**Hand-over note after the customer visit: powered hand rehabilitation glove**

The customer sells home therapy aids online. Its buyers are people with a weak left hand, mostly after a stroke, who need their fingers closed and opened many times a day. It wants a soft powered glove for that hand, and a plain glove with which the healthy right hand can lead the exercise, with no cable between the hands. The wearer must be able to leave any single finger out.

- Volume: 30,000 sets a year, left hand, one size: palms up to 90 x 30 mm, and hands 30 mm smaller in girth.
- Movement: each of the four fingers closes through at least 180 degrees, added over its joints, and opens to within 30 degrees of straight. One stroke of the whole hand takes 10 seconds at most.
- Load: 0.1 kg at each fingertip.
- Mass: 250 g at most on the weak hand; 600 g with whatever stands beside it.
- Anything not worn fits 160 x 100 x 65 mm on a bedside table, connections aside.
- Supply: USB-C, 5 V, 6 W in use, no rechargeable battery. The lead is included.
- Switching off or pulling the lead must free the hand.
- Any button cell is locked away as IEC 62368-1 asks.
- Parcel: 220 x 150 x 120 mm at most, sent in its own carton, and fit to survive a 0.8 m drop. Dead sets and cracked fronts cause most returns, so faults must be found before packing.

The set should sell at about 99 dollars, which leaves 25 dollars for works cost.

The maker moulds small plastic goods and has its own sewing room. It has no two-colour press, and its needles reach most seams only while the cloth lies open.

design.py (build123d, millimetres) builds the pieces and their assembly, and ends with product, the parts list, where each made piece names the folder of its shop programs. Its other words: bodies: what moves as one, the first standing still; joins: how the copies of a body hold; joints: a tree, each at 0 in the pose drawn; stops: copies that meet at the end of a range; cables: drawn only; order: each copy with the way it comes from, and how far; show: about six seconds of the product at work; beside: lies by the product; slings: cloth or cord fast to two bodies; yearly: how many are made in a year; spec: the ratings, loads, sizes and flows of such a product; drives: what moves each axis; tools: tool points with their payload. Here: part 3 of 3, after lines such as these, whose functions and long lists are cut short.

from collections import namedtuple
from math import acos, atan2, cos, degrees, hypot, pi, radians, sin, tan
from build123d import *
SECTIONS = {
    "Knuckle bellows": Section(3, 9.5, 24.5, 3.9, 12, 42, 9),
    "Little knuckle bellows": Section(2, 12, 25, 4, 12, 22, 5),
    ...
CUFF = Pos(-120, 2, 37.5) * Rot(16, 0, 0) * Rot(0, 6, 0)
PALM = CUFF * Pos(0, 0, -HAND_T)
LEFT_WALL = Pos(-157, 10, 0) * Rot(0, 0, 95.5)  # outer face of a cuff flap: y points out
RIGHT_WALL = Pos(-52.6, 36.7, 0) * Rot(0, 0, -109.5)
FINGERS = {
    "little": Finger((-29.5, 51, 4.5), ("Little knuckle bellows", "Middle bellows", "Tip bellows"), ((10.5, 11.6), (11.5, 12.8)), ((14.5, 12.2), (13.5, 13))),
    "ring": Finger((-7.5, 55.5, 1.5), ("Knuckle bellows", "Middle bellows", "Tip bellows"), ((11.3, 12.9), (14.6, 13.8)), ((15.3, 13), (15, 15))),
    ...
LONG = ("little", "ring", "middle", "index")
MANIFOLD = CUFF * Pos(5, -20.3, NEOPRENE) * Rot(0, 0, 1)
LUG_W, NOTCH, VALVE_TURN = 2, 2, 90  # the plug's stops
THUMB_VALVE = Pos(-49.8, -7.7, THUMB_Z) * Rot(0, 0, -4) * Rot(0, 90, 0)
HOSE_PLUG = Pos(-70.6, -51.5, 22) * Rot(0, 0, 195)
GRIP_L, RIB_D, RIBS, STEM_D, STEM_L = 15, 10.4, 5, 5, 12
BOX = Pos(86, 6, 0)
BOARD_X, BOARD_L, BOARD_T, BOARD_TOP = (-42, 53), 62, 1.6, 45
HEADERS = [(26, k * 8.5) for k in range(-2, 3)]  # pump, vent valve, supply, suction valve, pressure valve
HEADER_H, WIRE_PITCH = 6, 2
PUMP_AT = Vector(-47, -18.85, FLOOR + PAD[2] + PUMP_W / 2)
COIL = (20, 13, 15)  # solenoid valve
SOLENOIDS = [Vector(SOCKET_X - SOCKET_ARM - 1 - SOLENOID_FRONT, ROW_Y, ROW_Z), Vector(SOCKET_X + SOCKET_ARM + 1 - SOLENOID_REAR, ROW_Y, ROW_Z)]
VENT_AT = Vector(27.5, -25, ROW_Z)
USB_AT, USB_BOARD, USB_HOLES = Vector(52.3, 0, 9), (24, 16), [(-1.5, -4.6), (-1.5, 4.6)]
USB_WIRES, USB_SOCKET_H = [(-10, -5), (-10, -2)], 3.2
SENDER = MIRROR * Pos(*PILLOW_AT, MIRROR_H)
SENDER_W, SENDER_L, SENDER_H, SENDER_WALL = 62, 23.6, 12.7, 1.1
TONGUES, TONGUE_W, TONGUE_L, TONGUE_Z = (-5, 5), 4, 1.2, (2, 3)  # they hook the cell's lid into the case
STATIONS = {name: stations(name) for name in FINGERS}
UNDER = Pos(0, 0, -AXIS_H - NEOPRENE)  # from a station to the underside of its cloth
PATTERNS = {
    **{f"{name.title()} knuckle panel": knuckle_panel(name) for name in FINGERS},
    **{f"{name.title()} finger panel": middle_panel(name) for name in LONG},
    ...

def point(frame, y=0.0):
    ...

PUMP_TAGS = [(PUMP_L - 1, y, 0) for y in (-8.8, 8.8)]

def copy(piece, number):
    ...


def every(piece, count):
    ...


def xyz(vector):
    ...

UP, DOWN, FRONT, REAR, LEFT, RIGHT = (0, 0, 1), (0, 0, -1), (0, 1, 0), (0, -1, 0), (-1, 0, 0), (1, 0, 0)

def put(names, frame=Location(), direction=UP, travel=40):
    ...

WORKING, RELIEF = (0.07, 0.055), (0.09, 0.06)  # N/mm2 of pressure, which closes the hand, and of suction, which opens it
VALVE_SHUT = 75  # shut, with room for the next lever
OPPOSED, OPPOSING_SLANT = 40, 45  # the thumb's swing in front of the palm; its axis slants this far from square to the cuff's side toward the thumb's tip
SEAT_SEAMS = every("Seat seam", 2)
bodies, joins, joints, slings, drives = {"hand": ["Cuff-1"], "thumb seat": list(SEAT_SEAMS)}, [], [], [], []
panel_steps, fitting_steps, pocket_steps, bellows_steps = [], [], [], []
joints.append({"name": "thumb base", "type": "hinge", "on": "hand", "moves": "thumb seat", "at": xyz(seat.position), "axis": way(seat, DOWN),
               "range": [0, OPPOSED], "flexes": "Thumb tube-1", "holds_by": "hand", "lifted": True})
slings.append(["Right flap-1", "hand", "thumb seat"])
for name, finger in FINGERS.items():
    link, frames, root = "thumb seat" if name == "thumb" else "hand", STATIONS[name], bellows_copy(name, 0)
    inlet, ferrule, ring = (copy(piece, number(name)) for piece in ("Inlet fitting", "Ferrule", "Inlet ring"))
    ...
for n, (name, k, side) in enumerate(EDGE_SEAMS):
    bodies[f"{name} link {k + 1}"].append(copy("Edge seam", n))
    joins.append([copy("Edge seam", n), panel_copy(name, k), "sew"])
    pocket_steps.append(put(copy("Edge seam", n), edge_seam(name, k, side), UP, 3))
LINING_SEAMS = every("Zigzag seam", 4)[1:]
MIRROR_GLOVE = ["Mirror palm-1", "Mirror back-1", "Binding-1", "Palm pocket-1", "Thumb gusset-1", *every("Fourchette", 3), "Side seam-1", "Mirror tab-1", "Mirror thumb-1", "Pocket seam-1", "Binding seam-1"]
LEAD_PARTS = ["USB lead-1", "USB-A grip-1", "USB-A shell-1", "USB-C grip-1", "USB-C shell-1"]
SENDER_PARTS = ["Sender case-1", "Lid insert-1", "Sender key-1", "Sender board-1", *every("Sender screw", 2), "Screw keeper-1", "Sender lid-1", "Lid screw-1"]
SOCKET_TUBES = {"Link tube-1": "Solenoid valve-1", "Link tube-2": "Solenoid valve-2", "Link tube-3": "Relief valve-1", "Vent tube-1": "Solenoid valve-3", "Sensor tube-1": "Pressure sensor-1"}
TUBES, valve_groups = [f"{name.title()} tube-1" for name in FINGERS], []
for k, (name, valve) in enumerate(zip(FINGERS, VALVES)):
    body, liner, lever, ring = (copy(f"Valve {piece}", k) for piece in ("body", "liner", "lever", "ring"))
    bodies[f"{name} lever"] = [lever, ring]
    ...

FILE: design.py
# Hook patch and cuff hook also cling to the loop faces under them, and are peeled off to put the glove on
joins += [
    ["Lining-1", "Cuff-1", "sew"], ["Left flap-1", "Cuff-1", "sew"], ["Right flap-1", "Cuff-1", "sew"], ["Cuff hook-1", "Left flap-1", "sew"],
    ["Left binding-1", "Left flap-1", "sew"], ["Right binding-1", "Right flap-1", "sew"],
    ["Hand strap-1", "Thumb web-1", "sew"], ["Hook patch-1", "Hand strap-1", "sew"], ["Box stitch-1", "Hand strap-1", "sew"],
    ["Thumb strap-1", "Cuff-1", "sew"], ["Box stitch-2", "Thumb strap-1", "sew"],
    ["Thumb web-1", "Thumb strap-1", "sew"], ["Zigzag seam-1", "Thumb web-1", "sew"],
    *[[c, "Lining-1", "sew"] for c in LINING_SEAMS],
    ["Manifold-1", "Cuff-1", "glue"], ["Manifold lid-1", "Manifold-1", "weld"], ["Label-1", "Manifold lid-1", "glue"],
    ["Thumb loop-1", "Manifold-1", "press"], ["Thumb loop-1", "Valve body-5", "press"], ["Supply hose-1", "Manifold-1", "press"], ["Supply hose-1", "Hose plug-1", "press"],
    ["Lens-1", "Rim-1", "glue"], ["Light guide-1", "Main board-1", "glue"], ["Motor sleeve-1", "Pump-1", "glue"], ["Pump tie-1", "Motor sleeve-1", "tie"], ["Pump tie-1", "Tub-1", "tie"],
    *[[c, "Tub-1", "glue"] for c in every("Foam pad", 5) + every("Rubber foot", 4)],
    *[[pad, unit, "glue"] for pad, unit in zip(every("Foam pad", 5), ("Solenoid valve-1", "Solenoid valve-2", "Pump-1", "Pump-1", "Solenoid valve-3"))],
    *[[c, "Main board-1", "solder"] for c in every("Touch spring", 3) + every("Header", 5) + ["Pressure sensor-1"]],
    *[[plug, header, "press"] for plug, header in zip(every("Lead plug", 5), every("Header", 5))],
    *[[tube, end, "press"] for tube, unit in SOCKET_TUBES.items() for end in (unit, "Air socket-1")],
    *[[tube, end, "press"] for tube, unit in (("Pressure tube-1", "Solenoid valve-1"), ("Suction tube-1", "Solenoid valve-2")) for end in (unit, "Pump-1")],
    *[[c, "Mirror palm-1", "sew"] for c in MIRROR_GLOVE[1:-4]], *[[c, "Mirror back-1", "sew"] for c in every("Fourchette", 3) + ["Mirror tab-1"]],
    ["Mirror thumb-1", "Thumb gusset-1", "sew"], ["Pocket seam-1", "Palm pocket-1", "sew"], ["Binding seam-1", "Binding-1", "sew"], ["Lead tie-1", "USB lead-1", "tie"],
    ["Lid insert-1", "Sender case-1", "press"], ["Screw keeper-1", "Lid screw-1", "press"],
    # The sender lies in its pocket; its two screws clamp the board and the key's rim to the case
    ["Sender case-1", "Mirror palm-1", "rests"], ["Sender lid-1", "Sender case-1", "rests"], ["Sender board-1", "Sender lid-1", "rests"], ["Sender key-1", "Sender board-1", "rests"],
]

LID_SWING = {"at": xyz(point(SENDER * Pos(SENDER_WALL - SENDER_W / 2, 0, TONGUE_Z[0]))), "axis": list(FRONT), "angle": 8}  # its tongues go in first

# All seams of the glove but the hand strap's are sewn while the cloth is open to the needle; the bellows and their clips follow.
order = [
    {"put": ["Cuff-1"]}, put("Lining-1", CUFF, DOWN), put(LINING_SEAMS, CUFF, DOWN, 10),
    {"group": "right flap", "steps": [{"put": ["Right flap-1"]}, put("Right binding-1", PALM, DOWN, 10)]}, put("@right flap", RIGHT_WALL, (0, 1, -1)),
    {"group": "left flap", "steps": [{"put": ["Left flap-1"]}, put("Left binding-1", PALM, DOWN, 10), put("Cuff hook-1", PALM)]}, put("@left flap", LEFT_WALL, (0, 1, -1)),
    *panel_steps, put(SEAT_SEAMS, STATIONS["thumb"][0], UP, 5), put("Thumb strap-1", CUFF), put("Box stitch-2", CUFF), put("Thumb web-1", CUFF), put("Zigzag seam-1", CUFF),
    *fitting_steps, *pocket_steps, *bellows_steps,
    *[put(tube, STATIONS[name][0], REAR, 12) for tube, name in zip(TUBES, FINGERS)],
    *valve_groups,
    {"group": "manifold", "steps": [{"put": ["Manifold-1"]}, put("Manifold lid-1", MANIFOLD), put("Label-1", MANIFOLD), *[put(f"@{name} valve", MANIFOLD, FRONT, 15) for name in LONG]]},
    put("@manifold", MANIFOLD, REAR, 60), put("@thumb valve", THUMB_VALVE, REAR, 15),
    {"group": "strap", "steps": [{"put": ["Hand strap-1"]}, put("Hook patch-1", CUFF, DOWN, 10), put("Box stitch-1", CUFF)]}, {"put": ["@strap"], "in_place": "wound"},
    {"put": ["Supply hose-1"], "in_place": "wound"}, put("Thumb loop-1", direction=REAR), put("Hose plug-1", HOSE_PLUG, FRONT, 15),
    {"group": "valve row", "steps": [
        {"put": ["Air socket-1"]}, put("O-ring-1", direction=FRONT), put("Link tube-1", direction=LEFT), put("Link tube-2", direction=RIGHT), put("Link tube-3"),
        put("Solenoid valve-1", direction=LEFT), put("Solenoid valve-2", direction=RIGHT), put("Relief valve-1"), put(every("Foam pad", 2), direction=DOWN)]},
    {"group": "pump", "steps": [{"put": ["Pump-1"]}, put("Motor sleeve-1", direction=RIGHT, travel=30), put(["Foam pad-3", "Foam pad-4"], direction=DOWN)]},
    {"group": "top", "steps": [
        {"put": ["Main board-1"]}, put([*every("Header", 5), "Pressure sensor-1"], direction=DOWN), put(every("Touch spring", 3)), put("Rim-1"), put(every("Board screw", 4), direction=DOWN),
        put("Light guide-1"), put("Lens-1"), put(every("Lead plug", 5), direction=DOWN)]},
    {"group": "box", "steps": [
        {"put": ["Tub-1"]}, {"put": ["USB board-1"], "path": [[-2.5, 0, 0], [0, 0, 60]]}, put(["Board screw-5", "Board screw-6"], travel=60),
        put("@valve row", travel=60), put("@pump", travel=60), {"put": ["Pump tie-1"], "in_place": "tied"}, put("Foam pad-5", travel=60), put("Solenoid valve-3", travel=60),
        *[put(f"{tube} tube-1", travel=60) for tube in ("Pressure", "Vent", "Sensor", "Suction")],
        put("@top"), put(every("Case screw", 4), direction=DOWN, travel=50), put(every("Rubber foot", 4), direction=DOWN)]},
    put("@box", travel=80),
    {"group": "sender", "steps": [{"put": SENDER_PARTS[:1]}, *[put(c, direction=DOWN) for c in SENDER_PARTS[1:-2]],
                                  {"put": ["Sender lid-1"], "turn": LID_SWING, "path": [[TONGUE_L + 0.3, 0, 0], [0, 0, -30]]}, put("Lid screw-1", direction=DOWN)]},
    {"group": "mirror glove", "steps": [
        {"put": ["Mirror palm-1"]}, put("Mirror back-1", direction=REAR, travel=130), put("Mirror tab-1", direction=DOWN), put(every("Fourchette", 3)),
        put("Binding-1"), put(["Binding seam-1", "Side seam-1"]), put("Palm pocket-1"), put("Pocket seam-1"), put("Thumb gusset-1"), put("Mirror thumb-1"), put("@sender", direction=LEFT, travel=80)]},
    put("@mirror glove"),
    put(LEAD_PARTS), {"put": ["Lead tie-1"], "in_place": "tied"}, put("Carton-1", travel=80),
]


def lead(header, starts, start_way, loop):
    """A red and a black wire to a header's plug, by a loop that lets the top be lifted off and unplugged. loop: (place, direction) between the two."""
    wires = []
    for side, colour, start in zip((-0.5, 0.5), ("red", "black"), starts):
        pole = (HEADERS[header][0], HEADERS[header][1] + side * WIRE_PITCH, BOARD_TOP - BOARD_T - HEADER_H - 2)
        places = [(start, start_way), *[(Vector(at) + Vector(1.1, 1.1, 1.1) * side, direction) for at, direction in loop], (pole, UP)]
        wires.append({"d": 1.2, "finish": f"{colour} plastic", "through": [["hand", xyz(BOX.position + Vector(at)), list(direction)] for at, direction in places]})
    return wires


# One rail: 5 V, 2 A from the USB-C socket (USB board: J1, 5k1 on CC1 and CC2, resettable fuse F1), by the supply lead to J3 of the main board.
#   pump motor, 0.35 A running, 1 A at stall: Q1 with flyback diode, J1, pump lead (AWG 24)
#   vent, suction and pressure valves, 0.22 A each: Q2, Q3 and Q4 with flyback diodes, J2, J4 and J5, their own leads
#   Suction and pressure valves on: the hand closes. Both off: it opens. The vent valve is shut only while it has current,
#   so the power key, which stops all four drivers, or a pulled lead lets pressure out and air in.
#   pressure sensor U3 on an analogue input of U1: the pump stops at the strength that is set, +70 and -55 kPa at most, however many fingers are open
#   touch keys: three springs on U1. Digit: 14 LEDs on U1. Buzzer: BZ1.
#   mirror switches: SW1 and SW2 in the sender, 3 V from its own CR2032, by 433 MHz to the receiver U2. The glove has no wires, brakes or encoders.
COIL_LEADS = [[at + (-13, y, COIL[2] / 2) for y in (-1.5, 1.5)] for at in SOLENOIDS] + [[VENT_AT + (x, 13, COIL[2] / 2) for x in (-1.5, 1.5)]]

cables = [
    *lead(0, [PUMP_AT + tag + (1, 0, 0) for tag in PUMP_TAGS], RIGHT,
          [((13, -21, 28), UP), ((4, -26, 38), LEFT), ((-21, -27, 38), LEFT), ((-27, -21, 37), FRONT), ((-21, -15, 37), RIGHT), ((6, -17, 35), RIGHT), ((20, -17, 29), RIGHT)]),
    *lead(1, COIL_LEADS[2], UP, [((20, -11, 26), LEFT), ((7, -9, 37), LEFT), ((1, -3, 37), FRONT), ((7, 3, 34), RIGHT), ((20, -7, 30), (1, -0.3, 0))]),
    *lead(2, [USB_AT + (*at, BOARD_T) for at in USB_WIRES], UP, [((45, -4, 24), (0.4, 0, 1)), ((53, 0, 34), FRONT), ((47, 5, 39), LEFT), ((39, 1, 33), (-1, -0.3, -1)), ((32, -1, 29), LEFT)]),
    *lead(3, COIL_LEADS[1], UP, [((27, 27, 28), LEFT), ((19, 28, 33.5), UP), ((27, 28.5, 38), RIGHT), ((44, 22, 38), (0.5, -1, 0)), ((45, 14, 33), REAR), ((34, 9.5, 29), LEFT)]),
    *lead(4, COIL_LEADS[0], UP, [((-34, 25, 31), LEFT), ((-44, 19, 34), REAR), ((-35, 14, 35), RIGHT), ((8, 15, 31), RIGHT), ((20, 17, 29), RIGHT)]),
]


def made(name, material, finish, **more):
    return {name: {"folder": name.lower().replace(" ", "_").replace("-", "_"), "material": material, "finish": finish, **more}}


def bought(name, title, material, finish, grams, **more):
    return {name: {"bought": title, "material": material, "finish": finish, "grams": grams, **more}}


BLUE, BLACK_CLOTH, BLACK, WHITE = "#2a48d0 fabric", "#161618 fabric", "#141416 plastic", "white plastic"
LEAD = "USB-A to USB-C lead, 5 V 2 A"
# "fabric" is faced neoprene, and the hook patches are moulded nylon tape
# The back panels have a stretch facing: 9 N lengthens them by 40 % between the clips' feet, as far as the skin under them in a fist. The bellows lengthens twice as far, and curls the finger.
# "LDPE" is its elastomer grade, a blow-moulding TPE of 85 Shore A
# "card" is E-flute corrugated board, and the lens is smoked acrylic that the digit shines through
pieces = {}
for entry in (
    *[made(n, "fabric", BLUE) for n in PATTERNS if "panel" in n or "strap" in n or n in ("Finger pocket", "Finger band", "Thumb web")],
    *[made(n, "fabric", BLACK_CLOTH) for n in ("Cuff", "Lining", "Left flap", "Right flap", "Cuff hook", "Hook patch")],
    *[made(n, "fabric", BLACK_CLOTH) for n in ("Mirror thumb", "Thumb gusset", "Fourchette", "Binding", "Mirror tab", "Mirror back")],
    *[made(n, "fabric", "#242426 fabric") for n in ("Mirror palm", "Palm pocket")],
    *[made(n, "LDPE", BLACK, flexible=True) for n in SECTIONS],
    *[made(n, "PP", BLACK) for n in ("Clip", "Base block", "Tip cap")], made("Clip foot", "PP", "#2470d0 plastic"),
    *[made(n, "ABS", BLACK) for n in ("Manifold", "Valve body", "Tub", "Air socket", "Sender case", "Sender lid")],
    made("Manifold lid", "ABS", WHITE), made("Light guide", "ABS", WHITE), made("Rim", "ABS", "#c9cbce paint"),
    made("Valve lever", "acetal (POM)", WHITE), *[made(n, "acetal (POM)", BLACK) for n in ("Hose plug", "Inlet fitting")],
    made("Label", "PC", BLACK), made("Lens", "acrylic", "#060608 plastic"), made("Carton", "card", "white"),
    made("Sender key", "silicone", "black rubber"), made("Valve liner", "silicone", "white rubber"), made("Foam pad", "foam", "dark grey"), made("Motor sleeve", "foam", "dark grey"),
    *[made(n, "FR4", "green") for n in ("Main board", "USB board", "Sender board")],
    *[bought(f"{n.title()} tube", "silicone tube 6 x 3.5, cut to length", "silicone", "black rubber", 0.7) for n in FINGERS],
    bought("Thumb loop", "silicone tube 6 x 3.5 x 125", "silicone", "black rubber", 2.6), bought("Supply hose", "silicone tube 6 x 3.5 x 1000", "silicone", "black rubber", 21),
    bought("Link tube", "silicone tube 6 x 3 x 10", "silicone", "white rubber", 0.2),
    bought("Pressure tube", "silicone tube 6 x 3 x 23", "silicone", "white rubber", 0.5), bought("Suction tube", "silicone tube 6 x 3 x 85", "silicone", "white rubber", 2),
    bought("Vent tube", "silicone tube 6 x 3 x 22", "silicone", "white rubber", 0.5), bought("Sensor tube", "silicone tube 5 x 2.5 x 85", "silicone", "white rubber", 1.4),
    bought("Ferrule", "hose crimp ferrule 11 x 0.25 x 6, black", "aluminium 1050-H14", "black paint", 0.13),
    bought("Screw keeper", "nylon retaining washer for M2", "PA6", WHITE, 0.01, flexible=True),
    *[bought(f"{side} binding", "nylon binding tape 12, cut to length", "fabric", "#242426 fabric", 0.3) for side in ("Left", "Right")],
    bought("Edge seam", "polyester sewing thread, overlock stitch", "fabric", "#4468e0 fabric", 0.01),
    *[bought(f"{n} seam", "polyester sewing thread, lock stitch", "fabric", BLACK_CLOTH, 0.03) for n in ("Seat", "Pocket", "Binding", "Side")],
    bought("Box stitch", "polyester sewing thread, box stitch", "fabric", "#1c30a0 fabric", 0.02), bought("Zigzag seam", "polyester sewing thread, zigzag stitch", "fabric", "#1c30a0 fabric", 0.02),
    bought("Pump", "diaphragm air pump with 370 motor, 5 V 0.35 A, 3 L/min, +100 / -65 kPa", "PA6", "light grey plastic", 71),
    bought("Solenoid valve", "3/2 solenoid air valve 0520, 5 V 0.22 A, high-pressure version for +100 / -65 kPa", "mild steel S235", "zinc steel", 16),
    bought("Relief valve", "two-way air relief valve, +90 / -60 kPa", "acetal (POM)", WHITE, 1),
    bought("Pressure sensor", "pressure sensor XGZP6859A, -100 to +100 kPa, 5 V", "PPS-GF40", BLACK, 0.4),
    bought("Pump tie", "cable tie 4.8 x 160, 220 N", "PA6", WHITE, 1, flexible=True),
    bought("Touch spring", "conical touch key spring 9 x 9", "phosphor bronze", "nickel", 0.2),
    bought("Header", "JST B2B-PH-K header, 2 A", "PA6", WHITE, 0.15), bought("Lead plug", "JST PHR-2 plug, 2 A", "PA6", WHITE, 0.1),
    bought("USB lead", LEAD, "PVC", WHITE, 11), bought("USB-A grip", LEAD, "PVC", WHITE, 3), bought("USB-C grip", LEAD, "PVC", WHITE, 2),
    bought("USB-A shell", LEAD, "steel DC01", "nickel", 1.5), bought("USB-C shell", LEAD, "stainless steel 304", "nickel", 0.5),
    bought("Lead tie", "twist tie 2 x 60", "PVC", WHITE, 0.1, flexible=True),
    {"O-ring": {"bought": "ORING 4.5x1.5"}, "Rubber foot": {"bought": "FOOT 8x2"}, "Case screw": {"bought": "TAPPING 2.9x9.5"}, "Valve ring": {"bought": "DIN6799 3.2"}},
    {"Board screw": {"bought": "TAPPING 2.2x6.5"}, "Sender screw": {"bought": "TAPPING 2.2x4.5"}, "Lid screw": {"bought": "ISO7045 M2x8"}, "Lid insert": {"bought": "INSERT M2x3"}},
    {"Inlet ring": {"bought": "DIN6799 4", "finish": "blackened steel"}},
):
    pieces.update(entry)


def hand_pose(share, fingers=FINGERS):
    """Each driven joint at this share of its way to the fist, or below zero to the flat hand."""
    driven = {drive["joint"] for drive in drives}
    return {j["name"]: round(abs(share) * j["range"][share > 0]) for j in joints if j["name"] in driven and j["name"].split()[0] in fingers}


product = {
    "name": "Pneumatic hand rehabilitation glove set",
    "yearly": 30000,
    "pieces": pieces,
    "bodies": bodies,
    "joins": joins,
    "joints": joints,
    "stops": [{"joint": f"{name} valve", "at": at, "between": [copy("Valve lever", k), copy("Valve body", k)]} for k, name in enumerate(FINGERS) for at in (0, VALVE_TURN)],
    "slings": slings,
    "drives": drives,
    "tools": [{"on": copy("Tip cap", k), "at": xyz((STATIONS[name][-1] * UNDER).position), "payload_kg": 0.1} for k, name in enumerate(FINGERS)],
    "cables": cables,
    "order": order,
    "show": [
        {"move": hand_pose(-0.9) | {"thumb base": OPPOSED}, "seconds": 1},
        {"move": hand_pose(0.85), "seconds": 1.7},
        {"move": hand_pose(-0.9), "seconds": 1.4},
        {"move": {"index valve": VALVE_SHUT}, "seconds": 0.4},
        {"move": hand_pose(0.6, set(FINGERS) - {"index"}), "seconds": 1.2},
        {"move": hand_pose(-0.9), "seconds": 1},
    ],
    "beside": [*MIRROR_GLOVE, *SENDER_PARTS, *LEAD_PARTS, "Lead tie-1", "Carton-1"],
    "spec": {
        "grams": 500,
        "volts": 5,
        "watts": 6,
        "flows": [{"of": "air", "bar": round(10 * WORKING[0], 1), "in": xyz(point(HOSE_PLUG, GRIP_L + STEM_L - 1)), "out": xyz(point(STATIONS[name][-1], -2)),
                   "open": {f"{name} valve": 0}, "shut": {f"{name} valve": VALVE_TURN}, "bore": 2} for name in FINGERS],
    },
}
